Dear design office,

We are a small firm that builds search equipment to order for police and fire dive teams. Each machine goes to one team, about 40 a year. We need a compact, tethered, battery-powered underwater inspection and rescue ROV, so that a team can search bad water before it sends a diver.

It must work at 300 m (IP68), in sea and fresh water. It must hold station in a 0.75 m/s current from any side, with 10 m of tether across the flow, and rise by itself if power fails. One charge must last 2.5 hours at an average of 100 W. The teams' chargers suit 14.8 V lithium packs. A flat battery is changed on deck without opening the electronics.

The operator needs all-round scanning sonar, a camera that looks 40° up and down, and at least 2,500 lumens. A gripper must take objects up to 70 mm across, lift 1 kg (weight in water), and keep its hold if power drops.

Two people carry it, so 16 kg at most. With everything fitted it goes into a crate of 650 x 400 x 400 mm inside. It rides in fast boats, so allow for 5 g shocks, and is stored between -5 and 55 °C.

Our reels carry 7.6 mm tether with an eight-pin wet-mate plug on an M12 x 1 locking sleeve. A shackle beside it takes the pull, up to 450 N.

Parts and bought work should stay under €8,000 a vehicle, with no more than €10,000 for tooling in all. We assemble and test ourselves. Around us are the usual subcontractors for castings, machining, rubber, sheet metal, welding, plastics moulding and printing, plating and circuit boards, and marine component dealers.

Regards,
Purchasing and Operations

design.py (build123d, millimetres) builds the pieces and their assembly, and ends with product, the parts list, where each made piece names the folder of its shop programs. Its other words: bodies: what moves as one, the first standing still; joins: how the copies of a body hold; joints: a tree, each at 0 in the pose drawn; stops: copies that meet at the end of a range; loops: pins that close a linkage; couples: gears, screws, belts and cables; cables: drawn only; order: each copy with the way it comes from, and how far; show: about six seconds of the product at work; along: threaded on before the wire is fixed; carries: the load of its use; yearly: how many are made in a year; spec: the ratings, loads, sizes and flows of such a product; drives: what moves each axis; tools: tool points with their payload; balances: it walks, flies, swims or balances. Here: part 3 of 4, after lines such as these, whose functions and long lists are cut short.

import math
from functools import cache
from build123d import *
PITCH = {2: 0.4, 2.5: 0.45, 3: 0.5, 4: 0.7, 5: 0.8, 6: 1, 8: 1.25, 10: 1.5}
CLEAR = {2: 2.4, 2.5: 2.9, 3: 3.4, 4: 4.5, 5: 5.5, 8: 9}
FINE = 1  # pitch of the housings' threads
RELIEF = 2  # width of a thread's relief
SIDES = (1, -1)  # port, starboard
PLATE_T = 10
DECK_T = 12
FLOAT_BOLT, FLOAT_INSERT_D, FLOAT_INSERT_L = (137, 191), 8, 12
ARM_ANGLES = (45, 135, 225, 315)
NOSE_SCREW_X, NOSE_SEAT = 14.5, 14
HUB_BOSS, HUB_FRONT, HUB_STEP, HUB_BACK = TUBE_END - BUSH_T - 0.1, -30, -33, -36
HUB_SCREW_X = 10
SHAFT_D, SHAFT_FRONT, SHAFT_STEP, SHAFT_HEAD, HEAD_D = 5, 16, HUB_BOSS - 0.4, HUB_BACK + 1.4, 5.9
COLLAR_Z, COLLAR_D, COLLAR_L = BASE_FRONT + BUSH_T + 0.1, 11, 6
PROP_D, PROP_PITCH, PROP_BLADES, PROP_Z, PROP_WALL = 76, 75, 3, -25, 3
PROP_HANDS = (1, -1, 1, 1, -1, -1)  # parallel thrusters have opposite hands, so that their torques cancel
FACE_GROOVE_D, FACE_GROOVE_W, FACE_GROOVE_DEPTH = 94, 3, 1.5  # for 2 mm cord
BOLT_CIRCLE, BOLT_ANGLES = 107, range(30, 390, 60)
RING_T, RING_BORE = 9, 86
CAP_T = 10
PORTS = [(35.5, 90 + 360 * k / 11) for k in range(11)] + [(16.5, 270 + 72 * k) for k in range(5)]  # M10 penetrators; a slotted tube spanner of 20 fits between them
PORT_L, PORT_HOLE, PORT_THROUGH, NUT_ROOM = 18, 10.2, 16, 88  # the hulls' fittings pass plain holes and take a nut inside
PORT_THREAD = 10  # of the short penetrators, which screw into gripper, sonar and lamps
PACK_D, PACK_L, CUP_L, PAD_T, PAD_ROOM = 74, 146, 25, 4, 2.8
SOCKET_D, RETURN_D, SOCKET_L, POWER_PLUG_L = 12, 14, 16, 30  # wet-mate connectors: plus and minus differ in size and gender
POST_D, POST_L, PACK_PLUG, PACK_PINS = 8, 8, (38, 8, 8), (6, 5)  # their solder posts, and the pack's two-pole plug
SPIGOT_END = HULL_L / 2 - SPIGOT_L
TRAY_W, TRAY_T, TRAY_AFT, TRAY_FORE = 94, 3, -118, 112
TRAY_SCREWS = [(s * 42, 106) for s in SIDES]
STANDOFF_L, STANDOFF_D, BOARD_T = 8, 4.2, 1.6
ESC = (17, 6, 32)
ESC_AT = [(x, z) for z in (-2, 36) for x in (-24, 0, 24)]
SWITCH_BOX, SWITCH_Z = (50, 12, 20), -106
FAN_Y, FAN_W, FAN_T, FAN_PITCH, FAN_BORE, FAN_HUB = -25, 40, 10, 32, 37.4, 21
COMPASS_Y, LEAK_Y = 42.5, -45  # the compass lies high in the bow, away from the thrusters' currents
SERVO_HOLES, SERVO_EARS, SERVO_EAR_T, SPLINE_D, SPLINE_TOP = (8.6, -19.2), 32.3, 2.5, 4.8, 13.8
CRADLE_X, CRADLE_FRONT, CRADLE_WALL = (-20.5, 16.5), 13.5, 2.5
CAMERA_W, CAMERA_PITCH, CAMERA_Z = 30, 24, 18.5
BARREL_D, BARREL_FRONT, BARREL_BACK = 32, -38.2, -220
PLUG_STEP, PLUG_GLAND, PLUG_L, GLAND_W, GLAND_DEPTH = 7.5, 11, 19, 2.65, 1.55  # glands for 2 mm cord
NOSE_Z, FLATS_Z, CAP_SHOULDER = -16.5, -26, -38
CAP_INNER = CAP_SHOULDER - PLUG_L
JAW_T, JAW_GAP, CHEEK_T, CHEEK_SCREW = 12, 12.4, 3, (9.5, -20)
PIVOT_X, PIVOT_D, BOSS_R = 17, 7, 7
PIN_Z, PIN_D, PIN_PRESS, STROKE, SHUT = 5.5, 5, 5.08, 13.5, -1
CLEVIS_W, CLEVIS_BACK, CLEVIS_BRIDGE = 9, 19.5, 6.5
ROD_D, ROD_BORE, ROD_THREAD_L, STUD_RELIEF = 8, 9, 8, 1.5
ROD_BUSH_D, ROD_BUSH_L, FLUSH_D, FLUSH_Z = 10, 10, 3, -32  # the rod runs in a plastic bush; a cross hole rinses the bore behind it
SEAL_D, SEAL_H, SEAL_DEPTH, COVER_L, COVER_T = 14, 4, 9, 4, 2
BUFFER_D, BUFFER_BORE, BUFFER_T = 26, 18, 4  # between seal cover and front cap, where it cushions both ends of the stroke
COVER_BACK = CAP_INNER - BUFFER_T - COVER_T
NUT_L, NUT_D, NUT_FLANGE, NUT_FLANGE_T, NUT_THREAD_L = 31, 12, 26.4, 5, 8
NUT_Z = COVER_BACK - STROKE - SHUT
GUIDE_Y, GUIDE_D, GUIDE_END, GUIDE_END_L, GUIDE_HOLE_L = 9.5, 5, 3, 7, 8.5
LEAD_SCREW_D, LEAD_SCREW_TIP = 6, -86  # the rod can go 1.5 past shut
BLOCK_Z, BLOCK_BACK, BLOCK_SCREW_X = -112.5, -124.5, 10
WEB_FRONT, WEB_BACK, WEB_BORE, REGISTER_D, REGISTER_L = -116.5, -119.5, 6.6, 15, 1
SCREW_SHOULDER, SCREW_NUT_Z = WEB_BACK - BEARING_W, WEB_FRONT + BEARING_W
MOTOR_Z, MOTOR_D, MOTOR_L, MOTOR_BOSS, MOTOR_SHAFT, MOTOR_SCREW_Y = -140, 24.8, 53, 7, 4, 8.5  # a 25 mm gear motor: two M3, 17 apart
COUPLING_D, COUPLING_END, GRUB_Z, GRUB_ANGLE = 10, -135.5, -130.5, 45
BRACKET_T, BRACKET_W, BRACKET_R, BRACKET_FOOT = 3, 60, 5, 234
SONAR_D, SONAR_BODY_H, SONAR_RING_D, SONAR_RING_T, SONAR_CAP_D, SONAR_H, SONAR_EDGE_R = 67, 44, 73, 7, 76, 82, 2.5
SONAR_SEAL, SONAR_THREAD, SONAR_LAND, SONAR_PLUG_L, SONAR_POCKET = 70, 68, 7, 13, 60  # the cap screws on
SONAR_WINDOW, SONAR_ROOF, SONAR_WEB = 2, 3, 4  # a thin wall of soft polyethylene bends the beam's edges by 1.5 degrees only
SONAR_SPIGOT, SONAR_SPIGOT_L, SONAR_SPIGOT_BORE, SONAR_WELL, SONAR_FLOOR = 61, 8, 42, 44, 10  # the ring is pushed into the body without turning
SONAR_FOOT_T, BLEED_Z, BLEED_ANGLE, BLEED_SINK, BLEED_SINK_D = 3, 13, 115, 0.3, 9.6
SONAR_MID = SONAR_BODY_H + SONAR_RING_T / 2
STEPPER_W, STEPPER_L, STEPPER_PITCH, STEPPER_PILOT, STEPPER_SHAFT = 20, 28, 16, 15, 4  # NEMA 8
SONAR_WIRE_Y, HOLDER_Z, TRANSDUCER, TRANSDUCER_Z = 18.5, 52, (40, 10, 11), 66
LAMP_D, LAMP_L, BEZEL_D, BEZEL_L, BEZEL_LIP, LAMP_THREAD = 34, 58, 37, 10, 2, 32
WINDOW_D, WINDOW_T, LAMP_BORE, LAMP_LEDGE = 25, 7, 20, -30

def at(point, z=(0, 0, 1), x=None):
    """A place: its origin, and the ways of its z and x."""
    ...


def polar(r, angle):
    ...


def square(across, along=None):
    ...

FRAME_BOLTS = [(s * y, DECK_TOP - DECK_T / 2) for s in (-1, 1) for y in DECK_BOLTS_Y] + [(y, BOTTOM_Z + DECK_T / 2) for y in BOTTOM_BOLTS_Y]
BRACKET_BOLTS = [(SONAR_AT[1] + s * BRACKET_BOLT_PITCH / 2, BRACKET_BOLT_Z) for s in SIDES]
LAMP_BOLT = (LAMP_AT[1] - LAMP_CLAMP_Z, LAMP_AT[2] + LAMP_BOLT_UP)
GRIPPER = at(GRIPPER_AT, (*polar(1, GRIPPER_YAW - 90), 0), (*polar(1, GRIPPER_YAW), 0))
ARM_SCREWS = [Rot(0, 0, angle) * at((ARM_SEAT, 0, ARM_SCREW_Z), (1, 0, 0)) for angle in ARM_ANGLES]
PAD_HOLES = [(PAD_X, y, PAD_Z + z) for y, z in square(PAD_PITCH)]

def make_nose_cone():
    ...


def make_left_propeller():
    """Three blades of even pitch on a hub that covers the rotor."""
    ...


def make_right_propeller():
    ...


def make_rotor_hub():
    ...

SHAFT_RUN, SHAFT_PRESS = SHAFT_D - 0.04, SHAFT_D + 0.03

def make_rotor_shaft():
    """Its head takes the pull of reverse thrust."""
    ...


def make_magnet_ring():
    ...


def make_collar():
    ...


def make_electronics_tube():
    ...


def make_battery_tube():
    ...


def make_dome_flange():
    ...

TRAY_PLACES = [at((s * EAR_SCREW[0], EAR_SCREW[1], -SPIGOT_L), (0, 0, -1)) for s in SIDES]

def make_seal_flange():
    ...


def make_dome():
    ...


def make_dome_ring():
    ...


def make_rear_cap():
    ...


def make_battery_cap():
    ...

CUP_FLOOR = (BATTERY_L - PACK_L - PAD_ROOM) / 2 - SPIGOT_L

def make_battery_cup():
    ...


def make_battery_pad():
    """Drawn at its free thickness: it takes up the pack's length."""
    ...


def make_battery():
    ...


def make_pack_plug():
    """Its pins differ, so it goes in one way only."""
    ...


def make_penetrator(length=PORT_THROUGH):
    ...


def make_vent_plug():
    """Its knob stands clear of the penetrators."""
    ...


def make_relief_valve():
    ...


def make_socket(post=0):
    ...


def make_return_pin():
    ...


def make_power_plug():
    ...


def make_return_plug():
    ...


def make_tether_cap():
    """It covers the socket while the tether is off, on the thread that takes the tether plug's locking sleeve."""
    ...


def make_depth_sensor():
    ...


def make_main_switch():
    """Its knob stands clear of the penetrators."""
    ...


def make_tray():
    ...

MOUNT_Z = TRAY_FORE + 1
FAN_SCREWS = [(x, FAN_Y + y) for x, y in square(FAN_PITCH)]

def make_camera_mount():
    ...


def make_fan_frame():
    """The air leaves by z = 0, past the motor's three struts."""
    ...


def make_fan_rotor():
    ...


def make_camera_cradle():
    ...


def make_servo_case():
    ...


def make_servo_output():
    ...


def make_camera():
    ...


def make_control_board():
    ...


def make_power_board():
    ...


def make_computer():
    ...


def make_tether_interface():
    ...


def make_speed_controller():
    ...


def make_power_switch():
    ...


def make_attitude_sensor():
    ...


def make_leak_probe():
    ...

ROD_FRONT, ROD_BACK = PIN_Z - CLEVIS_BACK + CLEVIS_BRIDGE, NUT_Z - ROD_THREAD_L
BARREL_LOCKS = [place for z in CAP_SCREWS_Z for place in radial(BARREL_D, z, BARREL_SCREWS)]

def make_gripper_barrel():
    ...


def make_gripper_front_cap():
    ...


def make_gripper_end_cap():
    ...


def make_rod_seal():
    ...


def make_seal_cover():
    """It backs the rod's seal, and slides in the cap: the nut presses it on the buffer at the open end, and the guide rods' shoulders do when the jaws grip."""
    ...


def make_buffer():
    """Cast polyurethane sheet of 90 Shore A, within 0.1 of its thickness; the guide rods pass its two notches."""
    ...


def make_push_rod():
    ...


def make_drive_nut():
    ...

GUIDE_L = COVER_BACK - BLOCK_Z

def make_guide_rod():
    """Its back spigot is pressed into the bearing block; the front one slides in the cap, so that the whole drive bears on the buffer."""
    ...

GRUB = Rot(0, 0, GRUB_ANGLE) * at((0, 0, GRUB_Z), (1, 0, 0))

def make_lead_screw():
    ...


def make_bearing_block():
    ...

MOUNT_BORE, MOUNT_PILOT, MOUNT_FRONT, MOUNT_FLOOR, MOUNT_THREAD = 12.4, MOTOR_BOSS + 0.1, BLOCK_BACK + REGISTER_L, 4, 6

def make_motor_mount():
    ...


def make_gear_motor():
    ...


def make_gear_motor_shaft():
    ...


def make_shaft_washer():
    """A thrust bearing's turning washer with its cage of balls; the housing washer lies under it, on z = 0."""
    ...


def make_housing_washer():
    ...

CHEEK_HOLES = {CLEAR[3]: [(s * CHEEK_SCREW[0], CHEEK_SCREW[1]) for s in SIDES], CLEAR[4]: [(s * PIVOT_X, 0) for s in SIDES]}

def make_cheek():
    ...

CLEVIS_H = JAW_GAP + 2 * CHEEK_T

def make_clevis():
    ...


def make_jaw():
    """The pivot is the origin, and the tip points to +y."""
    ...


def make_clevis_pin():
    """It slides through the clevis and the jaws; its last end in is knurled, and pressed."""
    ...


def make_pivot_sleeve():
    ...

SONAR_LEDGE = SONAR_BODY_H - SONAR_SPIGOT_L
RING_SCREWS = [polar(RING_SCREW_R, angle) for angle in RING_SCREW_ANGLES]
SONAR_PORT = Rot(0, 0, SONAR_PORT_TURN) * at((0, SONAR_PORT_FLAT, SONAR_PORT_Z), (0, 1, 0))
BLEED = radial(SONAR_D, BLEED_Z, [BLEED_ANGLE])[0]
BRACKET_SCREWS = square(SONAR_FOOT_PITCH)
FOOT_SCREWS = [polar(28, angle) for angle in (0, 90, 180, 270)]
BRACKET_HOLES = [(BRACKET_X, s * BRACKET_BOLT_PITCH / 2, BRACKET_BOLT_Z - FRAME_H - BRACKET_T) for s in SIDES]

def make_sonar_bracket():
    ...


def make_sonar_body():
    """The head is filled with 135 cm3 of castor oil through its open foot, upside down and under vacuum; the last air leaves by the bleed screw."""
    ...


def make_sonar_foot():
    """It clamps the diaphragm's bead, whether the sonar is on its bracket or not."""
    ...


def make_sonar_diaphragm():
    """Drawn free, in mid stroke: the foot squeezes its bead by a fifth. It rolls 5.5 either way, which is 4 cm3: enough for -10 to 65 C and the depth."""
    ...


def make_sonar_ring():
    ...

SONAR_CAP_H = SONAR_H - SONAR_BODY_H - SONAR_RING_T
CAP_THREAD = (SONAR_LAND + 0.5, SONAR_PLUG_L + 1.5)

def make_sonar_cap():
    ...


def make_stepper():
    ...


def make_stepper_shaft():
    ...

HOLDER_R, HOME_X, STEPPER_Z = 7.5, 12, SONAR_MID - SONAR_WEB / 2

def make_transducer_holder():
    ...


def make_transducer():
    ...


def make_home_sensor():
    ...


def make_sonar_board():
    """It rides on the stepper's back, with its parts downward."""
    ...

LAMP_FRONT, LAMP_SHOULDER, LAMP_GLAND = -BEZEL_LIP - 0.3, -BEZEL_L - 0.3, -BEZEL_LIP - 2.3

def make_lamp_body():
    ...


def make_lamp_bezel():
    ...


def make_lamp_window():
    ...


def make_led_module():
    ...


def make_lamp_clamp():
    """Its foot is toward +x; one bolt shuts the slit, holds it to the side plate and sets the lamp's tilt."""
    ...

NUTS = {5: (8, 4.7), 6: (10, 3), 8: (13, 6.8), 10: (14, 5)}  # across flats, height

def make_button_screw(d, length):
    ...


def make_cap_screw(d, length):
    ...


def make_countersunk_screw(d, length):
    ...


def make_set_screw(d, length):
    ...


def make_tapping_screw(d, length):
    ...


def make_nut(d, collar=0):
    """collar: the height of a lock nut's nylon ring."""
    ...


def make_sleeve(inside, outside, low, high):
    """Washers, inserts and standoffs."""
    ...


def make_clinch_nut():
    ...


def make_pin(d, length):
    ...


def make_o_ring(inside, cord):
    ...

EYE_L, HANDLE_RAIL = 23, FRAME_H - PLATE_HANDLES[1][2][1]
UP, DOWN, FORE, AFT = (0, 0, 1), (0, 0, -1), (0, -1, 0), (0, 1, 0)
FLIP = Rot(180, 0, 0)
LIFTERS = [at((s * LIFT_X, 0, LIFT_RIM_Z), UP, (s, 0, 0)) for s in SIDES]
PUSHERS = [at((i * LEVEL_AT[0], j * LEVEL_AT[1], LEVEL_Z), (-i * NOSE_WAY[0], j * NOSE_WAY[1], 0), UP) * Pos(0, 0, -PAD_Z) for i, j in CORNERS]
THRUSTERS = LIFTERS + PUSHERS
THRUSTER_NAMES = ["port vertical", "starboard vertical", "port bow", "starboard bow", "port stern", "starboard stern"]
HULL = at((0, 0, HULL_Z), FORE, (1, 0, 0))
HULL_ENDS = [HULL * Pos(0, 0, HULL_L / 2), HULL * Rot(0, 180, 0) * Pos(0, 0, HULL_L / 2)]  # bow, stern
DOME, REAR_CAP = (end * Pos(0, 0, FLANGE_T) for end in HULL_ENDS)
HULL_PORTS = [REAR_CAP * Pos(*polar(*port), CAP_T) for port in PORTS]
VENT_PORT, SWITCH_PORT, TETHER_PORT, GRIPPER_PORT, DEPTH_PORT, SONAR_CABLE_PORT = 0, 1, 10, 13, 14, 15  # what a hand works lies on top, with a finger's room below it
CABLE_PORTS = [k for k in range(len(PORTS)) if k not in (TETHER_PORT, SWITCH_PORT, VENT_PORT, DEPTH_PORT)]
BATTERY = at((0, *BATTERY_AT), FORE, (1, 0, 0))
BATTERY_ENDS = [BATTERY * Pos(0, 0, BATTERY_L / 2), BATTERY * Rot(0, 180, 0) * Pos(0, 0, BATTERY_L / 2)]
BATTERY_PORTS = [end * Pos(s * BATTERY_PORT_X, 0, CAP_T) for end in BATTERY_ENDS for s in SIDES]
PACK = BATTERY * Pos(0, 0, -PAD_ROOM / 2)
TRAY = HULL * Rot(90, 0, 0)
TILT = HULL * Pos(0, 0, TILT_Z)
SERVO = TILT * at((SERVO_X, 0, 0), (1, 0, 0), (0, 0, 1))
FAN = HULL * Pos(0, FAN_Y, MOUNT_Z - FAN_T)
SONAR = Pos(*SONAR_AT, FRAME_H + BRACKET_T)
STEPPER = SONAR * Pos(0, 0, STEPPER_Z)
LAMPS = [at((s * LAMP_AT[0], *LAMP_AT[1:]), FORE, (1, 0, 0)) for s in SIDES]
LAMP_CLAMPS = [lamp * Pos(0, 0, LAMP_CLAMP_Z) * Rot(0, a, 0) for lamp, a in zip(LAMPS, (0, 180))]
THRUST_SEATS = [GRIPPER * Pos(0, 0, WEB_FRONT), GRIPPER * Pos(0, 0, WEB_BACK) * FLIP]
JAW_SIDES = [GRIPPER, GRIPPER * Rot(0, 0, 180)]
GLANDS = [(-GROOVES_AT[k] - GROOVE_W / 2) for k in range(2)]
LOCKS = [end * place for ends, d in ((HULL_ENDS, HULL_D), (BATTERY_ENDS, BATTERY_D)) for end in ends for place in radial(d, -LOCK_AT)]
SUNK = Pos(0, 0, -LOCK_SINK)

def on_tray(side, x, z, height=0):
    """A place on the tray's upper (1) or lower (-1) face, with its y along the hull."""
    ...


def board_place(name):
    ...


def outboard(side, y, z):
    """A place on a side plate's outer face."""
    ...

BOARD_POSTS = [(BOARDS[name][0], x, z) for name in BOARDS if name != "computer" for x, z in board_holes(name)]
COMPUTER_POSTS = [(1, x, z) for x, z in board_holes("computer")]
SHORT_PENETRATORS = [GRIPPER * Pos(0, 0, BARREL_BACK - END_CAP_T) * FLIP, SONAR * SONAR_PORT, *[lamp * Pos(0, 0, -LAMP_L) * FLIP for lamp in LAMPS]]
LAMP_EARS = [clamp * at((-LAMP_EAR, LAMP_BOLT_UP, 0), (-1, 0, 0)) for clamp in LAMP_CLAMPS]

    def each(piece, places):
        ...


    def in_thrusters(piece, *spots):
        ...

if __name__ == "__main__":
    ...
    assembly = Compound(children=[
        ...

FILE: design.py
        *in_thrusters(make_magnet_ring()),  # Thruster rotor
        *in_thrusters(make_rotor_hub()),  # Rotor hub
        *in_thrusters(make_rotor_shaft()),  # Rotor shaft
        *in_thrusters(make_collar(), Pos(0, 0, COLLAR_Z)),  # Shaft collar
        *in_thrusters(make_set_screw(3, 3), at((SHAFT_RUN / 2 + 3, 0, COLLAR_Z + COLLAR_L / 2), (1, 0, 0))),  # Collar screw, thread lock
        *each(make_right_propeller(), [unit for unit, hand in zip(THRUSTERS, PROP_HANDS) if hand > 0]),  # Right propeller
        *each(make_left_propeller(), [unit for unit, hand in zip(THRUSTERS, PROP_HANDS) if hand < 0]),  # Left propeller
        *in_thrusters(make_button_screw(3, 8), *[at((s * HUB_SCREW_X, 0, HUB_BACK - PROP_WALL), DOWN) for s in SIDES]),  # Propeller screw, thread lock
        *in_thrusters(make_nose_cone()),  # Nose cone
        *in_thrusters(make_tapping_screw(2.9, 13), *[Pos(s * NOSE_SCREW_X, 0, NOSE_SEAT) for s in SIDES]),  # Nose screw
        *in_thrusters(make_tapping_screw(2.9, 9.5), *ARM_SCREWS),  # Arm screw
        *each(make_button_screw(3, 14), [unit * at((x + PLATE_T, y, z), (1, 0, 0)) for unit in LIFTERS for x, y, z in PAD_HOLES]),  # Vertical thruster screw, nylon patch
        *each(make_button_screw(3, 16), [unit * at((x + DECK_T, y, z), (1, 0, 0)) for unit in PUSHERS for x, y, z in PAD_HOLES]),  # Level thruster screw, nylon patch
        HULL * make_electronics_tube(),  # Electronics tube-1
        HULL_ENDS[0] * make_dome_flange(),  # Dome flange-1
        HULL_ENDS[1] * make_seal_flange(),  # Seal flange-1
        *each(make_o_ring(97.5, 3), [end * Pos(0, 0, z) for end in HULL_ENDS for z in GLANDS]),  # Hull O-ring
        *each(make_o_ring(FACE_GROOVE_D - 2, 2), [end * Pos(0, 0, -FACE_GROOVE_DEPTH / 2) for end in (DOME, REAR_CAP)]),  # Face O-ring
        *each(make_countersunk_screw(3, 8), [place * SUNK for place in LOCKS]),  # Lock screw
        DOME * make_dome(),  # Dome-1
        DOME * make_dome_ring(),  # Dome ring-1
        REAR_CAP * make_rear_cap(),  # Rear cap-1
        *each(make_button_screw(3, 16), [end * Pos(*polar(BOLT_CIRCLE / 2, a), t) for end, t in ((DOME, RING_T), (REAR_CAP, CAP_T)) for a in BOLT_ANGLES]),  # Flange screw
        *each(make_penetrator(), [HULL_PORTS[k] for k in CABLE_PORTS]),  # Penetrator
        *each(make_penetrator(PORT_THREAD), SHORT_PENETRATORS),  # Short penetrator
        *each(make_nut(10), [port * Pos(0, 0, -CAP_T) * FLIP for port in HULL_PORTS + BATTERY_PORTS]),  # Bulkhead nut
        *each(make_vent_plug(), [HULL_PORTS[VENT_PORT], BATTERY_PORTS[0]]),  # Vent plug
        BATTERY_PORTS[1] * make_relief_valve(),  # Relief valve-1
        HULL_PORTS[TETHER_PORT] * make_socket(),  # Tether socket-1
        HULL_PORTS[TETHER_PORT] * make_tether_cap(),  # Tether cap-1
        BATTERY_PORTS[3] * make_socket(POST_L),  # Battery socket-1
        BATTERY_PORTS[2] * make_return_pin(),  # Battery return pin-1
        BATTERY_PORTS[3] * make_power_plug(),  # Battery plug-1
        BATTERY_PORTS[2] * make_return_plug(),  # Battery return plug-1
        HULL_PORTS[DEPTH_PORT] * make_depth_sensor(),  # Depth sensor-1
        HULL_PORTS[SWITCH_PORT] * make_main_switch(),  # Main switch-1
        *each(make_button_screw(3, 10), [HULL_ENDS[1] * place * Pos(0, 0, TRAY_T) for place in TRAY_PLACES]),  # Tray ear screw
        TRAY * make_tray(),  # Tray-1
        *each(make_tapping_screw(2.9, 9.5), [on_tray(1, x, z) for x, z in TRAY_SCREWS]),  # Tray screw
        *each(make_sleeve(3, STANDOFF_D, 0, STANDOFF_L), [on_tray(*post, -TRAY_T) for post in BOARD_POSTS]),  # Standoff
        *each(make_button_screw(3, 8), [on_tray(*post, STANDOFF_L - TRAY_T + BOARD_T) for post in BOARD_POSTS]),  # Board screw
        *each(make_sleeve(2.5, STANDOFF_D, 0, STANDOFF_L), [on_tray(*post, -TRAY_T) for post in COMPUTER_POSTS]),  # Computer standoff
        *each(make_button_screw(2.5, 6), [on_tray(*post, STANDOFF_L - TRAY_T + BOARD_T) for post in COMPUTER_POSTS]),  # Computer screw
        board_place("control") * make_control_board(),  # Control board-1
        board_place("computer") * make_computer(),  # Computer-1
        board_place("power") * make_power_board(),  # Power board-1
        board_place("tether") * make_tether_interface(),  # Tether interface-1
        *each(make_speed_controller(), [HULL * Pos(x, -(TRAY_T + ESC[1]) / 2, z) for x, z in ESC_AT]),  # Speed controller
        on_tray(-1, 0, SWITCH_Z) * make_power_switch(),  # Power switch-1
        HULL * Pos(0, COMPASS_Y, MOUNT_Z) * FLIP * make_attitude_sensor(),  # Attitude sensor-1
        HULL * Pos(0, LEAK_Y, -SPIGOT_END) * make_leak_probe(),  # Leak probe-1
        HULL * make_camera_mount(),  # Camera mount-1
        FAN * make_fan_frame(),  # Fan-1
        FAN * make_fan_rotor(),  # Fan rotor-1
        *each(make_tapping_screw(2.9, 16), [HULL * Pos(x, y, MOUNT_Z - FAN_T) * FLIP for x, y in FAN_SCREWS]),  # Fan screw
        SERVO * make_servo_case(),  # Tilt servo-1
        SERVO * make_servo_output(),  # Tilt servo output-1
        TILT * make_camera_cradle(),  # Camera cradle-1
        TILT * Pos(0, 0, CAMERA_Z) * make_camera(),  # Camera-1
        *each(make_tapping_screw(2.2, 6.5), [SERVO * Pos(x, 0, SERVO_EAR_T) for x in SERVO_HOLES]),  # Servo screw
        *each(make_tapping_screw(2.2, 6.5), [TILT * Pos(x, y, CAMERA_Z + BOARD_T) for x, y in square(CAMERA_PITCH)]),  # Camera screw
        TILT * at((CRADLE_X[1], 0, 0), (1, 0, 0)) * make_cap_screw(2, 6),  # Horn screw-1
        TILT * at((CRADLE_X[0] + CRADLE_WALL, 0, 0), (-1, 0, 0)) * make_pin(3, 6),  # Tilt pin-1
        BATTERY * make_battery_tube(),  # Battery tube-1
        *each(make_battery_cap(), BATTERY_ENDS),  # Battery cap
        *each(make_o_ring(77.5, 3), [end * Pos(0, 0, z) for end in BATTERY_ENDS for z in GLANDS]),  # Battery O-ring
        *each(make_battery_cup(), [PACK * turn * Pos(0, 0, -PACK_L / 2 - CUP_FLOOR) for turn in (FLIP, Pos())]),  # Battery cup
        PACK * Pos(0, 0, PACK_L / 2 + CUP_FLOOR) * make_battery_pad(),  # Battery pad-1
        PACK * make_battery(),  # Battery-1
        PACK * Pos(0, 0, -PACK_L / 2) * make_pack_plug(),  # Pack plug-1
        GRIPPER * make_gripper_barrel(),  # Gripper barrel-1
        GRIPPER * make_gripper_front_cap(),  # Gripper front cap-1
        GRIPPER * Pos(0, 0, BARREL_BACK) * make_gripper_end_cap(),  # Gripper end cap-1
        *each(make_o_ring(23.6, 2), [GRIPPER * Pos(0, 0, z) for z in (CAP_SHOULDER - PLUG_GLAND, BARREL_BACK + PLUG_GLAND)]),  # Barrel O-ring
        *each(make_countersunk_screw(3, 6), [GRIPPER * place * SUNK for place in BARREL_LOCKS]),  # Barrel screw, thread lock
        GRIPPER * Pos(0, 0, NOSE_Z) * make_sleeve(ROD_D + 0.03, ROD_BUSH_D, -ROD_BUSH_L, 0),  # Rod bush-1
        GRIPPER * Pos(0, 0, CAP_INNER - BUFFER_T) * make_buffer(),  # Buffer-1
        GRIPPER * Pos(0, 0, CAP_INNER + COVER_L) * make_rod_seal(),  # Rod seal-1
        GRIPPER * Pos(0, 0, CAP_INNER - BUFFER_T) * make_seal_cover(),  # Seal cover-1
        GRIPPER * make_push_rod(),  # Push rod-1
        GRIPPER * Pos(0, 0, NUT_Z) * make_drive_nut(),  # Drive nut-1
        *each(make_guide_rod(), [GRIPPER * Pos(0, s * GUIDE_Y, COVER_BACK - GUIDE_L / 2) for s in SIDES]),  # Guide rod
        GRIPPER * make_lead_screw(),  # Lead screw-1
        GRIPPER * GRUB * Pos(0, 0, MOTOR_SHAFT / 2 - 0.5 + 4) * make_set_screw(3, 4),  # Coupling screw, thread lock-1
        *each(make_shaft_washer(), THRUST_SEATS),  # Thrust bearing shaft washer
        *each(make_housing_washer(), THRUST_SEATS),  # Thrust bearing housing washer
        GRIPPER * Pos(0, 0, SCREW_NUT_Z) * make_nut(6),  # Bearing nut, thread lock-1
        GRIPPER * make_bearing_block(),  # Bearing block-1
        *each(make_cap_screw(2.5, 16), [GRIPPER * Pos(s * BLOCK_SCREW_X, 0, BLOCK_Z) for s in SIDES]),  # Block screw, thread lock
        GRIPPER * make_motor_mount(),  # Motor mount-1
        GRIPPER * Pos(0, 0, MOTOR_Z) * make_gear_motor(),  # Gripper motor-1
        GRIPPER * Pos(0, 0, MOTOR_Z) * Rot(0, 0, GRUB_ANGLE) * make_gear_motor_shaft(),  # Gripper motor shaft-1
        *each(make_cap_screw(3, 8), [GRIPPER * Pos(0, s * MOTOR_SCREW_Y, MOTOR_Z + MOUNT_FLOOR) for s in SIDES]),  # Motor screw, thread lock
        GRIPPER * Pos(0, 0, PIN_Z) * Rot(90, 0, 0) * make_clevis(),  # Clevis-1

        GRIPPER * at((0, -CLEVIS_H / 2, PIN_Z), (0, 1, 0)) * make_clevis_pin(),  # Clevis pin-1
        *each(make_cheek(), [side * Pos(0, -JAW_GAP / 2, 0) * Rot(90, 0, 0) for side in JAW_SIDES]),  # Cheek
        *each(make_button_screw(3, 8), [side * at((x, -JAW_GAP / 2 - CHEEK_T, z), (0, -1, 0)) for side in JAW_SIDES for x, z in CHEEK_HOLES[CLEAR[3]]]),  # Cheek screw, thread lock
        *each(make_jaw(), [side * Pos(PIVOT_X, 0, 0) * Rot(90, 0, 0) for side in JAW_SIDES]),  # Jaw
        *each(make_pivot_sleeve(), [side * Pos(PIVOT_X, 0, 0) * Rot(90, 0, 0) for side in JAW_SIDES]),  # Pivot sleeve
        *each(make_button_screw(4, 8), [side * at((x, -JAW_GAP / 2 - CHEEK_T, z), (0, -1, 0)) for side in JAW_SIDES for x, z in CHEEK_HOLES[CLEAR[4]]]),  # Pivot screw, thread lock
        SONAR * make_sonar_bracket(),  # Sonar bracket-1
        *each(make_clinch_nut(), [SONAR * at((x - BRACKET_T, y, z), (-1, 0, 0)) for x, y, z in BRACKET_HOLES]),  # Bracket nut
        *each(make_sleeve(4.3, 9, 0, 0.8), [outboard(1, y, z) for y, z in BRACKET_BOLTS]),  # Bracket washer
        *each(make_button_screw(4, 16), [outboard(1, y, z) * Pos(0, 0, 0.8) for y, z in BRACKET_BOLTS]),  # Bracket screw, thread lock
        SONAR * make_sonar_foot(),  # Sonar foot-1
        *each(make_countersunk_screw(3, 8), [SONAR * at((x, y, 0), DOWN) * SUNK for x, y in FOOT_SCREWS]),  # Foot screw
        SONAR * Pos(0, 0, SONAR_FOOT_T) * make_sonar_diaphragm(),  # Sonar diaphragm-1
        SONAR * BLEED * Pos(0, 0, -BLEED_SINK) * make_countersunk_screw(4, 10),  # Bleed screw-1
        *each(make_countersunk_screw(3, 12), [SONAR * at((x, y, -BRACKET_T), DOWN) for x, y in BRACKET_SCREWS]),  # Sonar screw
        SONAR * make_sonar_body(),  # Sonar body-1
        SONAR * Pos(0, 0, SONAR_MID) * make_sonar_ring(),  # Sonar ring-1
        SONAR * Pos(0, 0, SONAR_H - SONAR_CAP_H) * make_sonar_cap(),  # Sonar cap-1
        SONAR * Pos(0, 0, SONAR_LEDGE + SONAR_SPIGOT_L / 2) * make_o_ring(57.5, 2),  # Sonar O-ring-1
        SONAR * Pos(0, 0, SONAR_H - SONAR_CAP_H + SONAR_LAND / 2) * make_o_ring(66.5, 2),  # Sonar cap O-ring-1
        *each(make_cap_screw(3, 20), [STEPPER * Pos(x, y, SONAR_WEB) for x, y in RING_SCREWS]),  # Ring screw
        STEPPER * Pos(0, 0, -STEPPER_L) * make_sonar_board(),  # Sonar transceiver-1
        STEPPER * make_stepper(),  # Sonar stepper-1
        STEPPER * make_stepper_shaft(),  # Sonar stepper shaft-1
        *each(make_cap_screw(2, 8), [STEPPER * Pos(x, y, SONAR_WEB) for x, y in square(STEPPER_PITCH)]),  # Stepper screw
        STEPPER * Pos(-HOME_X, 0, SONAR_WEB) * make_home_sensor(),  # Home sensor-1
        SONAR * make_transducer_holder(),  # Transducer holder-1
        SONAR * Pos(-HOME_X, 0, HOLDER_Z) * make_pin(3, 2),  # Home magnet-1
        SONAR * Pos(0, 0, TRANSDUCER_Z) * make_transducer(),  # Transducer-1
        *each(make_lamp_body(), LAMPS),  # Lamp body
        *each(make_lamp_bezel(), LAMPS),  # Lamp bezel
        *each(make_lamp_window(), LAMPS),  # Lamp window
        *each(make_o_ring(WINDOW_D - 0.4, 2), [lamp * Pos(0, 0, LAMP_GLAND - GLAND_W / 2) for lamp in LAMPS]),  # Lamp O-ring
        *each(make_led_module(), LAMPS),  # LED module
        *each(make_lamp_clamp(), LAMP_CLAMPS),  # Lamp clamp
        *each(make_sleeve(5.3, 10, 0, 1), [*[outboard(s, *LAMP_BOLT) for s in SIDES], *LAMP_EARS]),  # Lamp washer
        *each(make_button_screw(5, 50), [outboard(s, *LAMP_BOLT) * Pos(0, 0, 1) for s in SIDES]),  # Lamp bolt
        *each(make_nut(5, 1.5), [ear * Pos(0, 0, 1) for ear in LAMP_EARS]),  # Lock nut
    ])


# ---- Pieces

ALUMINIUM, SHEET, STAINLESS, ACETAL, BRONZE = "aluminium 6061-T6", "aluminium 5052-H32", "stainless steel 316", "acetal (POM)", "phosphor bronze"
BLACK, ANODISED, BLUE, BRIGHT = "#1c1c1c plastic", "#1a1a1c anodised", "#3f7fc4 anodised", "stainless steel"
MADE = {
    ("HDPE", BLACK): ["Side plate", "Upper deck", "Bottom deck"],
    ("foam", "#ecd61c paint"): ["Float"],  # rigid closed-cell PVC foam of 250 kg/m3, for 300 m; 1.35 kg with the epoxy under its paint
    ("foam", "black rubber"): ["Battery pad"],
    ("rubber PU", "black rubber"): ["Buffer"],
    ("LDPE", BLACK): ["Sonar cap"],
    (ACETAL, BLACK): ["Battery saddle", "Gripper saddle"],
    ("PC", BLACK): ["Nozzle"],
    ("PA12", BLACK): ["Thruster base", "Nose cone", "Right propeller", "Left propeller", "Camera mount", "Camera cradle", "Battery cup",
                      "Transducer holder", "Lamp clamp"],
    (ALUMINIUM, ANODISED): ["Hull cradle", "Electronics tube", "Dome flange", "Seal flange", "Dome ring", "Rear cap", "Battery tube", "Battery cap", "Rotor hub", "Gripper barrel",
                            "Gripper front cap", "Gripper end cap", "Cheek", "Jaw", "Sonar body", "Lamp body", "Lamp bezel"],
    (ALUMINIUM, BLUE): ["Clevis", "Sonar ring"],
    (ALUMINIUM, "aluminium"): ["Bearing block", "Motor mount"],
    (SHEET, ANODISED): ["Hull strap", "Battery strap", "Gripper strap", "Sonar bracket", "Sonar foot", "Tether yoke"],
    ("aluminium 1050-H14", "aluminium"): ["Tray"],
    (STAINLESS, BRIGHT): ["Ballast", "Rotor shaft", "Push rod", "Guide rod", "Lead screw", "Pivot sleeve", "Clevis pin"],
    (BRONZE, "bronze"): ["Drive nut", "Seal cover"],
    ("FR4", "green plastic"): ["Control board", "Power board"],
}
SCREWS = {
    "ISO7380 M5x50": ["Lamp bolt"], "ISO7380 M5x40": ["Frame screw, thread lock"], "ISO7380 M5x25": ["Cradle screw, thread lock", "Saddle screw, nylon patch"],
    "ISO7380 M5x20": ["Float screw, thread lock", "Ballast screw, nylon patch", "Yoke screw, thread lock"], "ISO7380 M5x16": ["Strap screw, nylon patch"],
    "ISO7380 M4x16": ["Bracket screw, thread lock"], "ISO7380 M4x8": ["Pivot screw, thread lock"],
    "ISO7380 M3x16": ["Level thruster screw, nylon patch", "Flange screw"], "ISO7380 M3x14": ["Vertical thruster screw, nylon patch"], "ISO7380 M3x10": ["Tray ear screw"],
    "ISO7380 M3x8": ["Propeller screw, thread lock", "Cheek screw, thread lock", "Board screw"], "ISO7380 M2.5x6": ["Computer screw"],
    "ISO10642 M3x12": ["Sonar screw"], "ISO10642 M3x8": ["Lock screw", "Foot screw"], "ISO10642 M3x6": ["Barrel screw, thread lock"],
    "ISO4026 M3x3": ["Collar screw, thread lock"], "ISO4026 M3x4": ["Coupling screw, thread lock"], "ISO4762 M3x20": ["Ring screw"],
    "ISO4762 M3x8": ["Motor screw, thread lock"], "ISO4762 M2.5x16": ["Block screw, thread lock"], "ISO4762 M2x8": ["Stepper screw"], "ISO4762 M2x6": ["Horn screw"],
    "TAPPING 3.9x13": ["Clip screw"], "TAPPING 2.9x16": ["Fan screw"], "TAPPING 2.9x13": ["Nose screw"], "TAPPING 2.9x9.5": ["Arm screw", "Tray screw"], "TAPPING 2.2x6.5": ["Servo screw", "Camera screw"],
    "ISO7040 M8": ["Eye nut"], "ISO7040 M5": ["Lock nut"], "ISO4035 M6": ["Bearing nut, thread lock"], "CLINCH M4": ["Bracket nut"],
    "ISO7089 M8": ["Eye washer"], "ISO7089 M5": ["Lamp washer"], "ISO7089 M4": ["Bracket washer"], "ISO2338 3x6": ["Tilt pin"], "STANDOFF M3x8": ["Standoff"],
    "STANDOFF M2.5x8": ["Computer standoff"],
}
O_RINGS = {"Hull O-ring": "97.5x3", "Face O-ring": "92x2", "Battery O-ring": "77.5x3", "Barrel O-ring": "23.6x2", "Sonar O-ring": "57.5x2", "Sonar cap O-ring": "66.5x2", "Lamp O-ring": "24.6x2"}


def thread(male, d, start, end, pitch=None):
    start, end = ((0, 0, p) if isinstance(p, (int, float)) else p for p in (start, end))
    return {"male": male, "d": d, "pitch": pitch or PITCH[d], "from": start, "to": end}


def unit(name, material, finish, grams, *threads):
    return {"bought": name, "material": material, "finish": finish, "grams": grams, **({"threads": threads} if threads else {})}


M10 = thread(True, 10, 0, -PORT_THROUGH)
THRUSTER_MOTOR = "frameless flooded brushless outrunner motor 2814, 470 KV, 16 V, 350 W, potted stator, sensorless"
THRUST_BEARING = "stainless thrust ball bearing SF6-12M, 6 x 12 x 4.5, 1.8 kN static"
SOCKET_THREAD, RETURN_THREAD = ((d, 7, SOCKET_L, FINE) for d in (SOCKET_D, RETURN_D))
FAN_NAME = "axial fan 40 x 40 x 10, 5 V, 11 m3/h"
GEAR_MOTOR = "spur gear motor 25 mm, 12 V, 500 rpm, 0.18 N m, stall 0.73 N m at 5.6 A, with suppression capacitors"
SERVO_NAME = "hobby servo micro 13 g, metal gears, potentiometer, 0.18 N m"
STEPPER_NAME = "oil-proof hybrid stepper motor 20 x 28, 1.8 degrees, 0.016 N m"
PIECES = {
    **{name: {"folder": name.lower().replace(" ", "_"), "material": material, "finish": finish} for (material, finish), names in MADE.items() for name in names},
    **{name: {"bought": size, "material": STAINLESS, "finish": BRIGHT} for size, names in SCREWS.items() for name in names},
    **{name: {"bought": f"ORING {size}", "material": "rubber NBR", "finish": "black rubber"} for name, size in O_RINGS.items()},
    "Pad insert": {"bought": "INSERT M3x5"},
    "Home magnet": {"bought": "MAGNET 3x2"},
    "Thrust bearing shaft washer": unit(THRUST_BEARING, "stainless steel 440C", BRIGHT, 1.4),
    "Thrust bearing housing washer": unit(THRUST_BEARING, "stainless steel 440C", BRIGHT, 0.8),
    "Cable clip": {**unit("nylon P-clip 5 mm, 10 wide, M4, black", "pa6", BLACK, 0.6), "flexible": True},
    "Hull cable tie": {**unit("cable tie 4.8 x 430, nylon, 220 N, black", "pa6", BLACK, 2.8), "flexible": True},
    "Handle cable tie": {**unit("cable tie 4.8 x 200, nylon, 220 N, natural", "pa6", "white plastic", 0.7), "flexible": True},
    "Cross dowel": unit("cross dowel barrel nut M5, 10 x 12, slotted, stainless A4", STAINLESS, BRIGHT, 6.2, thread(False, 5, (-5, 0, 0), (5, 0, 0))),
    "Float insert": unit("knurled potting insert M5, 8 x 12, stainless A4", STAINLESS, BRIGHT, 2.9, thread(False, 5, 0, FLOAT_INSERT_L)),
    "Tether eye": unit("eye bolt M8 x 23, 140 kg, stainless A4", STAINLESS, BRIGHT, 51, thread(True, 8, 0, -EYE_L)),
    "Tether socket": unit("keyed eight-pin wet-mate bulkhead connector socket M10 x 1.5 with O-ring, 300 m", "anodised aluminium", ANODISED, 9, M10, thread(True, *SOCKET_THREAD)),
    "Tether cap": unit("protective screw cap for wet-mate connector, size 12", "acetal", BLACK, 1.6, thread(False, *SOCKET_THREAD)),
    "Battery socket": unit("single-pole wet-mate bulkhead connector, female, size 12, 100 A, M10 x 1.5 with O-ring, 300 m", "anodised aluminium", ANODISED, 16, M10, thread(True, *SOCKET_THREAD)),
    "Battery return pin": unit("single-pole wet-mate bulkhead connector, male, size 14, 100 A, M10 x 1.5 with O-ring, 300 m", "anodised aluminium", ANODISED, 18, M10, thread(True, *RETURN_THREAD)),
    "Battery plug": unit("single-pole wet-mate connector plug with locking sleeve, male, size 12, 100 A, 300 m", "acetal and brass", BLACK, 9, thread(False, *SOCKET_THREAD)),
    "Battery return plug": unit("single-pole wet-mate connector plug with locking sleeve, female, size 14, 100 A, 300 m", "acetal and brass", BLACK, 10, thread(False, *RETURN_THREAD)),
    "Pack plug": unit("polarised two-pole battery connector plug with side entries, 100 A", "nylon and brass", "yellow plastic", 10),
    "Dome": unit("optical dome port 84 x 5 with flange 100, polycarbonate, 300 m", "PC", "clear", 80),
    "Fan": unit(FAN_NAME, "pbt, glass-filled", BLACK, 9.9),
    "Fan rotor": unit(FAN_NAME, "pbt, glass-filled, on a steel ring magnet", "dark grey plastic", 6.8),
    "Thruster stator": unit(THRUSTER_MOTOR, "electrical steel and copper in epoxy", "#2f5a3a plastic", 62),
    "Thruster rotor": unit(THRUSTER_MOTOR, "coated steel ring with 12 neodymium magnets", "dark grey paint", 48),
    "Thruster bush": unit("flanged plain bush 5 x 7 x 5, flange 11, plastic", "filled PPS with solid lubricant", "dark grey plastic", 0.22),
    "Shaft collar": unit("shaft collar 5 x 11 x 6, M3, stainless A4", STAINLESS, BRIGHT, 3.4, thread(False, 3, (COLLAR_D / 2, 0, COLLAR_L / 2), (SHAFT_D / 2, 0, COLLAR_L / 2))),
    "Penetrator": unit("potted cable penetrator gland M10 x 1.5 x 16 with O-ring, 300 m", "anodised aluminium", ANODISED, 9, M10),
    "Short penetrator": unit("potted cable penetrator gland M10 x 1.5 x 10 with O-ring, 300 m", "anodised aluminium", ANODISED, 8, thread(True, 10, 0, -PORT_THREAD)),
    "Bulkhead nut": unit("bulkhead nut M10 x 1.5, 14 across flats, 5 high", "anodised aluminium", ANODISED, 1.2, thread(False, 10, 0, NUTS[10][1])),
    "Vent plug": unit("vent and vacuum test plug M10 x 1.5 with O-rings, 300 m", "anodised aluminium", ANODISED, 12, M10),
    "Relief valve": unit("pressure relief valve 1 bar, M10 x 1.5 with O-ring, 300 m", "anodised aluminium", ANODISED, 8, M10),
    "Depth sensor": unit("depth and temperature sensor 100 bar, I2C, M10 x 1.5 with O-ring", "anodised aluminium", ANODISED, 7, M10),
    "Main switch": unit("sealed rotary switch 24 V 5 A, M10 x 1.5 with O-ring, 300 m", "anodised aluminium", ANODISED, 14, M10),
    "Computer": unit("single-board computer 85 x 56, 5 V 2 A, Ethernet, camera input", "FR4", "green plastic", 50),
    "Tether interface": unit("Ethernet tether interface module, 7 to 28 V, 3 W", "FR4", "blue plastic", 35),
    "Speed controller": unit("brushless speed controller, reversible, 7 to 26 V, 30 A", "FR4 in shrink sleeve", "blue plastic", 16),
    "Power switch": unit("solid-state power switch module with Hall current sensor, 26 V, 120 A, signal 0 to 5 V", "FR4 in epoxy", BLACK, 30),
    "Attitude sensor": unit("attitude and heading sensor module, I2C, 5 V", "FR4", "blue plastic", 2),
    "Leak probe": unit("sponge leak probe sensor", "FR4", "white plastic", 0.3),
    "Tilt servo": unit(SERVO_NAME, "PA6, glass-filled", BLACK, 12.7),
    "Tilt servo output": unit(SERVO_NAME, "brass", "brass", 0.7, thread(False, 2, SPLINE_TOP, SPLINE_TOP - 5)),
    "Camera": unit("low-light board camera 1080p with wide-angle lens, 5 V", "FR4", BLACK, 13),
    "Battery": unit("lithium-ion battery 14.8 V 18 Ah, with protection board, thermistor and 100 A fuse", "cells in shrink sleeve", "blue plastic", 1150),
    "Rod seal": unit("hydraulic rod seal 8 x 14 x 4, polyurethane u-cup, 400 bar", "polyurethane rubber 93 shore a", "blue rubber", 0.4),
    "Rod bush": unit("plain bush 8 x 10 x 10, plastic", "filled PPS with solid lubricant", "dark grey plastic", 0.45),
    "Sonar diaphragm": unit("rolling diaphragm 44 x 37 with beaded rim, stroke 11, fabric-reinforced NBR", "rubber NBR", "black rubber", 2.8),
    "Bleed screw": unit("self-sealing countersunk screw M4 x 10 with O-ring, stainless A4", STAINLESS, BRIGHT, 1.3, thread(True, 4, -2.5, -10)),
    "Gripper motor": unit(GEAR_MOTOR, "steel", "zinc steel", 88, *[thread(False, 3, (0, s * MOTOR_SCREW_Y, 0), (0, s * MOTOR_SCREW_Y, -6)) for s in SIDES]),
    "Gripper motor shaft": unit(GEAR_MOTOR, STAINLESS, BRIGHT, 2),
    "Sonar transceiver": unit("oil-proof, pressure-tolerant sonar transceiver and stepper driver module, 11 to 25 V, 5 W", "FR4", "green plastic", 12),
    "Sonar stepper": unit(STEPPER_NAME, "steel", "dark grey paint", 57, *[thread(False, 2, (x, y, 0), (x, y, -4.5)) for x, y in square(STEPPER_PITCH)]),
    "Sonar stepper shaft": unit(STEPPER_NAME, "steel", "steel", 3),
    "Home sensor": unit("Hall home switch sensor, 5 V", "epoxy", BLACK, 0.1),
    "Transducer": unit("potted piezo sonar transducer 750 kHz", "ceramic in polyurethane", "#8a6a3a plastic", 16),
    "Lamp window": unit("toughened glass window 25 x 7", "glass", "clear", 8.5),
    "LED module": unit("LED module with reflector, dimmable driver and thermal cut-back, 1500 lm, 10 to 48 V, 15 W", "aluminium", "chrome", 15),
}
PLANNED_THREADS = {
    "Push rod": [thread(True, 5, ROD_FRONT, PIN_Z - CLEVIS_BACK + STUD_RELIEF), thread(True, 8, ROD_BACK, NUT_Z)],
    "Clevis": [thread(False, 5, (0, -CLEVIS_BACK, 0), (0, CLEVIS_BRIDGE - CLEVIS_BACK, 0))],
    "Drive nut": [thread(False, 8, 0, -ROD_THREAD_L - 1.5), thread(False, LEAD_SCREW_D, -NUT_L, NUT_THREAD_L - NUT_L)],
    "Lead screw": [thread(True, LEAD_SCREW_D, LEAD_SCREW_TIP, SCREW_NUT_Z - 1)],
    "Sonar ring": [thread(True, SONAR_THREAD, SONAR_RING_T / 2 + SONAR_LAND + RELIEF, SONAR_RING_T / 2 + SONAR_PLUG_L, FINE)],
    "Sonar cap": [thread(False, SONAR_THREAD, *CAP_THREAD, FINE)],
    "Lamp body": [thread(True, LAMP_THREAD, LAMP_FRONT, LAMP_SHOULDER + RELIEF, FINE)],
    "Lamp bezel": [thread(False, LAMP_THREAD, -BEZEL_L, -BEZEL_LIP - RELIEF, FINE)],
}
for name, threads in PLANNED_THREADS.items():
    PIECES[name]["threads"] = threads


# ---- Motion


def spot(place, x=0, y=0, z=0):
    return [round(v, 3) for v in (place * Pos(x, y, z)).position]


def way(place, x=0, y=0, z=1):
    return [round(v, 5) for v in (place * Pos(x, y, z)).position - place.position]


def copies(name, count, group=0):
    """The names of the group-th set of count copies."""
    return [f"{name}-{group * count + k + 1}" for k in range(count)]


def propeller_copy(k):
    hand = PROP_HANDS[k]
    return f"{'Right' if hand > 0 else 'Left'} propeller-{PROP_HANDS[:k + 1].count(hand)}"


PROPS = [f"{name} propeller" for name in THRUSTER_NAMES]
BODIES = {
    "frame": ["Side plate-1"],
    **{name: [*[f"{piece}-{k + 1}" for piece in ("Thruster rotor", "Rotor hub", "Rotor shaft", "Shaft collar", "Collar screw, thread lock")], propeller_copy(k), *copies("Propeller screw, thread lock", 2, k)]
       for k, name in enumerate(PROPS)},
    "camera": ["Camera cradle-1", "Camera-1", "Tilt servo output-1", "Horn screw-1", "Tilt pin-1", *copies("Camera screw", 4)],
    "sonar head": ["Sonar stepper shaft-1", "Transducer holder-1", "Home magnet-1", "Transducer-1"],
    "fan": ["Fan rotor-1"],
    "rod": ["Push rod-1", "Drive nut-1", "Clevis-1", "Clevis pin-1"],
    "lead screw": ["Lead screw-1", "Gripper motor shaft-1", "Coupling screw, thread lock-1", *copies("Thrust bearing shaft washer", 2), "Bearing nut, thread lock-1"],
    "port jaw": ["Jaw-1"],
    "starboard jaw": ["Jaw-2"],
}
JAWS = ["port jaw", "starboard jaw"]
JAW_RANGE = [round(math.degrees(math.atan2(PIN_Z + rod, PIVOT_X) - math.atan2(PIN_Z, PIVOT_X)), 2) for rod in (SHUT, SHUT + STROKE)]
JOINTS = [
    *[{"name": name, "type": "hinge", "on": "frame", "moves": name, "at": spot(place, z=PROP_Z), "axis": way(place)} for name, place in zip(PROPS, THRUSTERS)],
    {"name": "camera tilt", "type": "hinge", "on": "frame", "moves": "camera", "at": spot(TILT), "axis": [1, 0, 0], "range": [-45, 45]},
    {"name": "sonar scan", "type": "hinge", "on": "frame", "moves": "sonar head", "at": spot(STEPPER), "axis": UP, "range": [-180, 180]},
    {"name": "fan", "type": "hinge", "on": "frame", "moves": "fan", "at": spot(FAN), "axis": way(FAN)},
    {"name": "gripper", "type": "slide", "on": "frame", "moves": "rod", "at": spot(GRIPPER, z=CAP_INNER), "axis": way(GRIPPER), "range": [SHUT, SHUT + STROKE]},
    {"name": "lead screw", "type": "hinge", "on": "frame", "moves": "lead screw", "at": spot(GRIPPER, z=WEB_FRONT), "axis": way(GRIPPER)},
    *[{"name": name, "type": "hinge", "on": "frame", "moves": name, "at": spot(side, PIVOT_X), "axis": way(side, 0, 1, 0), "range": JAW_RANGE} for name, side in zip(JAWS, JAW_SIDES)],
]
DRIVES = [
    *[{"joint": name, "by": [f"Thruster stator-{k + 1}", f"Thruster rotor-{k + 1}"], "rated": 0.38, "peak": 0.6, "speed": 21600} for k, name in enumerate(PROPS)],
    {"joint": "camera tilt", "by": ["Tilt servo-1", "Tilt servo output-1"], "rated": 0.06, "peak": 0.18, "speed": 300},
    {"joint": "sonar scan", "by": ["Sonar stepper-1", "Sonar stepper shaft-1"], "rated": 0.01, "peak": 0.016, "speed": 90},
    # M6 x 1 at 26% locks itself; the peak, at the bridge's limit, grips with 135 N in the jaws' hollow and 76 N at their tips
    # Open, shut or on a hard object, the buffer takes the motor's run-on, so that the motor can undo the screw again
    {"joint": "gripper", "by": ["Gripper motor-1", "Gripper motor shaft-1"], "rated": 290, "peak": 750, "speed": 8.3},
]
DECK_DOWELS = {f"Upper deck-{k + 1}": copies("Cross dowel", 2 * len(FRAME_BOLTS))[first:first + 2] for k, first in enumerate((0, len(FRAME_BOLTS), 2, len(FRAME_BOLTS) + 2))}
BOTTOM_DOWELS = [name for name in copies("Cross dowel", 2 * len(FRAME_BOLTS)) if not any(name in pair for pair in DECK_DOWELS.values())]
JOINS = [
    *[[dowel, deck, "press"] for deck, dowels in {**DECK_DOWELS, "Bottom deck-1": BOTTOM_DOWELS}.items() for dowel in dowels],
    *[[f"Float insert-{k}", "Float-1", "glue"] for k in range(1, 5)],
    *[[insert, f"Nozzle-{k + 1}", "press"] for k in range(6) for insert in copies("Pad insert", 4, k)],  # melted in
    *[[bush, f"Thruster base-{k + 1}", "press"] for k in range(6) for bush in copies("Thruster bush", 2, k)],
    *[[f"{a}-{k}", f"{b}-{k}", how] for k in range(1, 7) for a, b, how in (("Thruster stator", "Thruster base", "glue"), ("Thruster rotor", "Rotor hub", "glue"), ("Rotor shaft", "Rotor hub", "press"))],
    *[[strap, "Electronics tube-1", "clamp"] for strap in copies("Hull strap", 2)],
    *[[strap, "Battery tube-1", "clamp"] for strap in copies("Battery strap", 2)],
    *[[strap, "Gripper barrel-1", "clamp"] for strap in copies("Gripper strap", 2)],
    *[[tie, "Electronics tube-1", "tie"] for tie in copies("Hull cable tie", 2)],  # cable ties are drawn shut by their ratchets
    ["Handle cable tie-1", "Side plate-1", "tie"],
    *[[nut, "Sonar bracket-1", "press"] for nut in copies("Bracket nut", 2)],
    ["Battery pad-1", "Battery cup-1", "glue"],
    *[[f"Lamp clamp-{k}", f"Lamp body-{k}", "clamp"] for k in (1, 2)],
    *[[f"LED module-{k}", f"Lamp body-{k}", "glue"] for k in (1, 2)],
    *[[post, "Tray-1", "press"] for post in copies("Standoff", len(BOARD_POSTS)) + copies("Computer standoff", 4)],
    *[[part, "Tray-1", "glue"] for part in (*copies("Speed controller", 6), "Power switch-1")],  # by heat-conducting adhesive pads
    ["Leak probe-1", "Seal flange-1", "glue"],
    ["Attitude sensor-1", "Camera mount-1", "glue"],
    ["Pack plug-1", "Battery-1", "press"],
    ["Tilt pin-1", "Camera cradle-1", "glue"],
    *[[guide, "Bearing block-1", "press"] for guide in copies("Guide rod", 2)],
    ["Clevis pin-1", "Clevis-1", "press"],
    ["Rod bush-1", "Gripper front cap-1", "press"],
    ["Sonar transceiver-1", "Sonar stepper-1", "glue"],
    ["Home sensor-1", "Sonar ring-1", "glue"],
    *[[part, "Transducer holder-1", "glue"] for part in ("Sonar stepper shaft-1", "Home magnet-1", "Transducer-1")],
]


# ---- Order of assembly
# The penetrators are potted on their cables beforehand. A short one is screwed into its gripper, lamp or sonar while the cable's other end is free;
# that end is laid through slots and clips, and passes the rear cap last, where a nut draws it tight without turning it.

WORLD = Pos()


def put(names, place=WORLD, source=None, travel=30):
    """One step: the copies come from that way of the place."""
    step = {"put": [names] if isinstance(names, str) else list(names)}
    return {**step, "from": way(place, *source), "travel": travel} if source else step


def group(name, *steps):
    return {"group": name, "steps": list(steps)}


def thruster_steps(k):
    t, n = THRUSTERS[k], k + 1
    front, back = copies("Thruster bush", 2, k)
    return group(
        f"thruster {n}",
        put(f"Nozzle-{n}"), put(copies("Pad insert", 4, k), t, (1, 0, 0), 10),
        group(f"motor {n}", put(f"Thruster base-{n}"), put(front, t, UP, 10), put(back, t, DOWN, 10), put(f"Thruster stator-{n}", t, DOWN, 50),
              group(f"rotor {n}", put(f"Rotor hub-{n}"), put(f"Rotor shaft-{n}", t, DOWN, 60), put(f"Thruster rotor-{n}", t, UP, 55)),
              put(f"@rotor {n}", t, DOWN, 50), put(f"Shaft collar-{n}", t, UP, 12), put(f"Collar screw, thread lock-{n}", t, (1, 0, 0), 8),
              put(propeller_copy(k), t, DOWN, 35), put(copies("Propeller screw, thread lock", 2, k), t, DOWN, 12),
              put(f"Nose cone-{n}", t, UP, 15), put(copies("Nose screw", 2, k), t, UP, 25)),
        put(f"@motor {n}", t, UP, 50),
        *[put(name, t, (*polar(1, a), 0), 14) for name, a in zip(copies("Arm screw", 4, k), ARM_ANGLES)])


def radial_steps(names, places):
    return [put(name, place, UP, 14) for name, place in zip(names, places)]


def lock_steps(end):
    return radial_steps(copies("Lock screw", 2, end), LOCKS[2 * end:])


TOP, UNDER, TO_PORT, TO_STARBOARD = (0, 1, 0), (0, -1, 0), (1, 0, 0), (-1, 0, 0)
GRIPPER_PENETRATOR, SONAR_PENETRATOR, *LAMP_PENETRATORS = copies("Short penetrator", len(SHORT_PENETRATORS))
HULL_FITTINGS = {**dict(zip(CABLE_PORTS, copies("Penetrator", len(CABLE_PORTS)))), VENT_PORT: "Vent plug-1", SWITCH_PORT: "Main switch-1", TETHER_PORT: "Tether socket-1", DEPTH_PORT: "Depth sensor-1"}
BATTERY_NUTS = copies("Bulkhead nut", len(PORTS) + len(BATTERY_PORTS))[len(PORTS):]
HULL_STEPS = group(
    "electronics hull",
    put("Seal flange-1"), put(copies("Hull O-ring", 2, 1), HULL, UP, 25), put("Face O-ring-2", HULL, DOWN, 10), put("Leak probe-1", HULL, UP, 10),
    group("tray", put("Tray-1"), put(copies("Standoff", 4) + copies("Computer standoff", 4), HULL, UNDER, 12), put(copies("Standoff", 12)[4:], HULL, TOP, 12)),
    # The tray's ears are bedded in heat-conducting paste
    put("@tray", HULL, UP, 10), put(copies("Tray ear screw", 2), HULL, UP, 14),
    put(["Control board-1", "Computer-1"], HULL, TOP), put(copies("Board screw", 4) + copies("Computer screw", 4), HULL, TOP, 20),
    put(["Power board-1", "Tether interface-1", "Power switch-1", *copies("Speed controller", 6)], HULL, UNDER), put(copies("Board screw", 12)[4:], HULL, UNDER, 20),
    group("camera", put("Camera mount-1"), put(["Fan-1", "Fan rotor-1", "Attitude sensor-1"], HULL, DOWN, 15), put(copies("Fan screw", 4), HULL, DOWN, 20),
          put(["Tilt servo-1", "Tilt servo output-1"], HULL, TO_PORT), put(copies("Servo screw", 2), HULL, TO_PORT, 10),
          {"put": ["Camera cradle-1"], "path": [way(HULL, 2.7, 0, 0), way(HULL, 0, 0, 30)]}, put("Horn screw-1", HULL, TO_PORT, 10), put("Tilt pin-1", HULL, TO_STARBOARD, 10),
          put("Camera-1", HULL, UP, 10), put(copies("Camera screw", 4), HULL, UP, 18)),
    put("@camera", HULL, UP, 20), put(copies("Tray screw", 2), HULL, TOP, 14),
    group("rear cap", put("Rear cap-1"), *[step for k in reversed(range(len(PORTS))) for step in (put(HULL_FITTINGS[k], HULL, DOWN, 20), put(f"Bulkhead nut-{k + 1}", HULL, UP, 10))]),
    put("@rear cap", HULL, DOWN, 15), put(copies("Flange screw", 6, 1), HULL, DOWN, 20),
    put("Electronics tube-1", HULL, UP, 350), *lock_steps(1),
    group("bow flange", put("Dome flange-1"), put(copies("Hull O-ring", 2), HULL, DOWN, 25), put("Face O-ring-1", HULL, UP, 10), put("Dome-1", HULL, UP, 10),
          put("Dome ring-1", HULL, UP, 50), put(copies("Flange screw", 6), HULL, UP, 20)),
    put("@bow flange", HULL, UP, 80), *lock_steps(0))
BATTERY_STEPS = group(
    "battery hull",
    put("Battery tube-1"),
    group("battery bow cap", put("Battery cap-1"), put(copies("Battery O-ring", 2), BATTERY, DOWN, 25), put(["Vent plug-2", "Relief valve-1"], BATTERY, UP, 20), put(BATTERY_NUTS[:2], BATTERY, DOWN)),
    put("@battery bow cap", BATTERY, UP), *lock_steps(2),
    group("battery stern cap", put("Battery cap-2"), put(copies("Battery O-ring", 2, 1), BATTERY, UP, 25), put(["Battery socket-1", "Battery return pin-1"], BATTERY, DOWN), put(BATTERY_NUTS[2:], BATTERY, UP)),
    group("pack", put("Battery-1"), put("Battery cup-1", BATTERY, UP), put("Battery pad-1", BATTERY, UP, 10), put("Battery cup-2", BATTERY, DOWN), put("Pack plug-1", BATTERY, DOWN, 20)),
    put("@pack", BATTERY, DOWN, 190), put("@battery stern cap", BATTERY, DOWN), *lock_steps(3))
GRIPPER_STEPS = group(
    "gripper",
    put("Motor mount-1"), put(["Gripper motor-1", "Gripper motor shaft-1"], GRIPPER, DOWN, 20), put(copies("Motor screw, thread lock", 2), GRIPPER, UP, 25),
    group("screw", put("Lead screw-1"), put(["Thrust bearing shaft washer-2", "Thrust bearing housing washer-2"], GRIPPER, UP, 42), put("Bearing block-1", GRIPPER, UP, 42),
          put(["Thrust bearing shaft washer-1", "Thrust bearing housing washer-1"], GRIPPER, UP, 35), put("Bearing nut, thread lock-1", GRIPPER, UP)),
    put("@screw", GRIPPER, UP, 20), put(copies("Block screw, thread lock", 2), GRIPPER, UP), put("Coupling screw, thread lock-1", GRIPPER * GRUB, UP, 15),
    # The rod takes thread lock at both ends: the clevis is screwed home on it, and both are turned square to the flats
    put("Drive nut-1", GRIPPER, UP, 25), put("Push rod-1", GRIPPER, UP, 10), put(copies("Guide rod", 2), GRIPPER, UP, 40),
    put("Seal cover-1", GRIPPER, UP, 60), put("Buffer-1", GRIPPER, UP, 60),
    group("front cap", put("Gripper front cap-1"), put("Rod bush-1", GRIPPER, UP, 15), put("Rod seal-1", GRIPPER, DOWN, 15), put("Barrel O-ring-1", GRIPPER, DOWN, 20)),
    put("@front cap", GRIPPER, UP, 55), put("Gripper barrel-1", GRIPPER, DOWN, 160),
    group("end cap", put("Gripper end cap-1"), put("Barrel O-ring-2", GRIPPER, UP, 20), put(GRIPPER_PENETRATOR, GRIPPER, DOWN, 14)), put("@end cap", GRIPPER, DOWN, 25),
    *radial_steps(copies("Barrel screw, thread lock", len(BARREL_LOCKS)), [GRIPPER * place for place in BARREL_LOCKS]),
    put("Clevis-1", GRIPPER, UP, 10), put("Jaw-1", GRIPPER, TO_PORT, 35), put("Jaw-2", GRIPPER, TO_STARBOARD, 35), put("Clevis pin-1", GRIPPER, TOP, 22),
    put(copies("Pivot sleeve", 2), GRIPPER, TOP, 16),
    *[step for k, source in enumerate((UNDER, TOP)) for step in (put(f"Cheek-{k + 1}", GRIPPER, source, 15), put(copies("Cheek screw, thread lock", 2, k) + copies("Pivot screw, thread lock", 2, k), GRIPPER, source, 12))])
SONAR_STEPS = group(
    "sonar",
    put("Sonar body-1"), put(SONAR_PENETRATOR, SONAR * SONAR_PORT, UP, 14),
    group("scanner", put("Sonar ring-1"), put("Sonar O-ring-1", SONAR, DOWN, 15), put("Sonar cap O-ring-1", SONAR, UP, 15), put(["Sonar stepper-1", "Sonar stepper shaft-1"], SONAR, DOWN, 35),
          put(["Home sensor-1", *copies("Stepper screw", 4)], SONAR, UP), put("Sonar transceiver-1", SONAR, DOWN, 10),
          group("head", put("Transducer holder-1"), put("Home magnet-1", SONAR, DOWN, 6), put("Transducer-1", SONAR, UP, 15)), put("@head", SONAR, UP, 20)),
    put("@scanner", SONAR, UP, 35), put(copies("Ring screw", 3), SONAR, UP, 40), put("Sonar cap-1", SONAR, UP, 35),
    # Here the head is turned over and filled with oil
    put("Sonar diaphragm-1", SONAR, DOWN, 10), put("Sonar foot-1", SONAR, DOWN, 10), put(copies("Foot screw", 4), SONAR, DOWN, 12), put("Bleed screw-1", SONAR * BLEED, UP, 14),
    group("bracket", put("Sonar bracket-1"), put(copies("Bracket nut", 2), SONAR, TO_STARBOARD, 8)), put("@bracket", SONAR, DOWN, 10), put(copies("Sonar screw", 4), SONAR, DOWN, 16))


def lamp_steps(k):
    lamp, n = LAMPS[k], k + 1
    return group(f"lamp {n}", put(f"Lamp body-{n}"), put(LAMP_PENETRATORS[k], lamp, DOWN, 14), put(f"LED module-{n}", lamp, UP, 50), put(f"Lamp O-ring-{n}", lamp, UP, 10),
                 put(f"Lamp window-{n}", lamp, UP, 12), put(f"Lamp bezel-{n}", lamp, UP, 12), put(f"Lamp clamp-{n}", lamp, DOWN, 50))


def side_steps(k):
    """A side plate with its vertical thruster goes onto the bottom deck, and then its lamp onto it."""
    out, inward, n = (SIDES[k], 0, 0), (-SIDES[k], 0, 0), k + 1
    return [group(f"side {n}", put(f"Side plate-{n}"), thruster_steps(k), put(f"@thruster {n}", WORLD, inward, 20), put(copies("Vertical thruster screw, nylon patch", 4, k), WORLD, out, 18)),
            put(f"@side {n}", WORLD, out, 120), put(FRAME_SCREWS[k][4:], WORLD, out, 45), put(f"@lamp {n}", WORLD, FORE, 90), put(f"Lamp washer-{n}", WORLD, out, 5),
            put(f"Lamp bolt-{n}", WORLD, out, 55), put(f"Lamp washer-{n + 2}", WORLD, inward, 14), put(f"Lock nut-{n}", WORLD, inward, 14)]
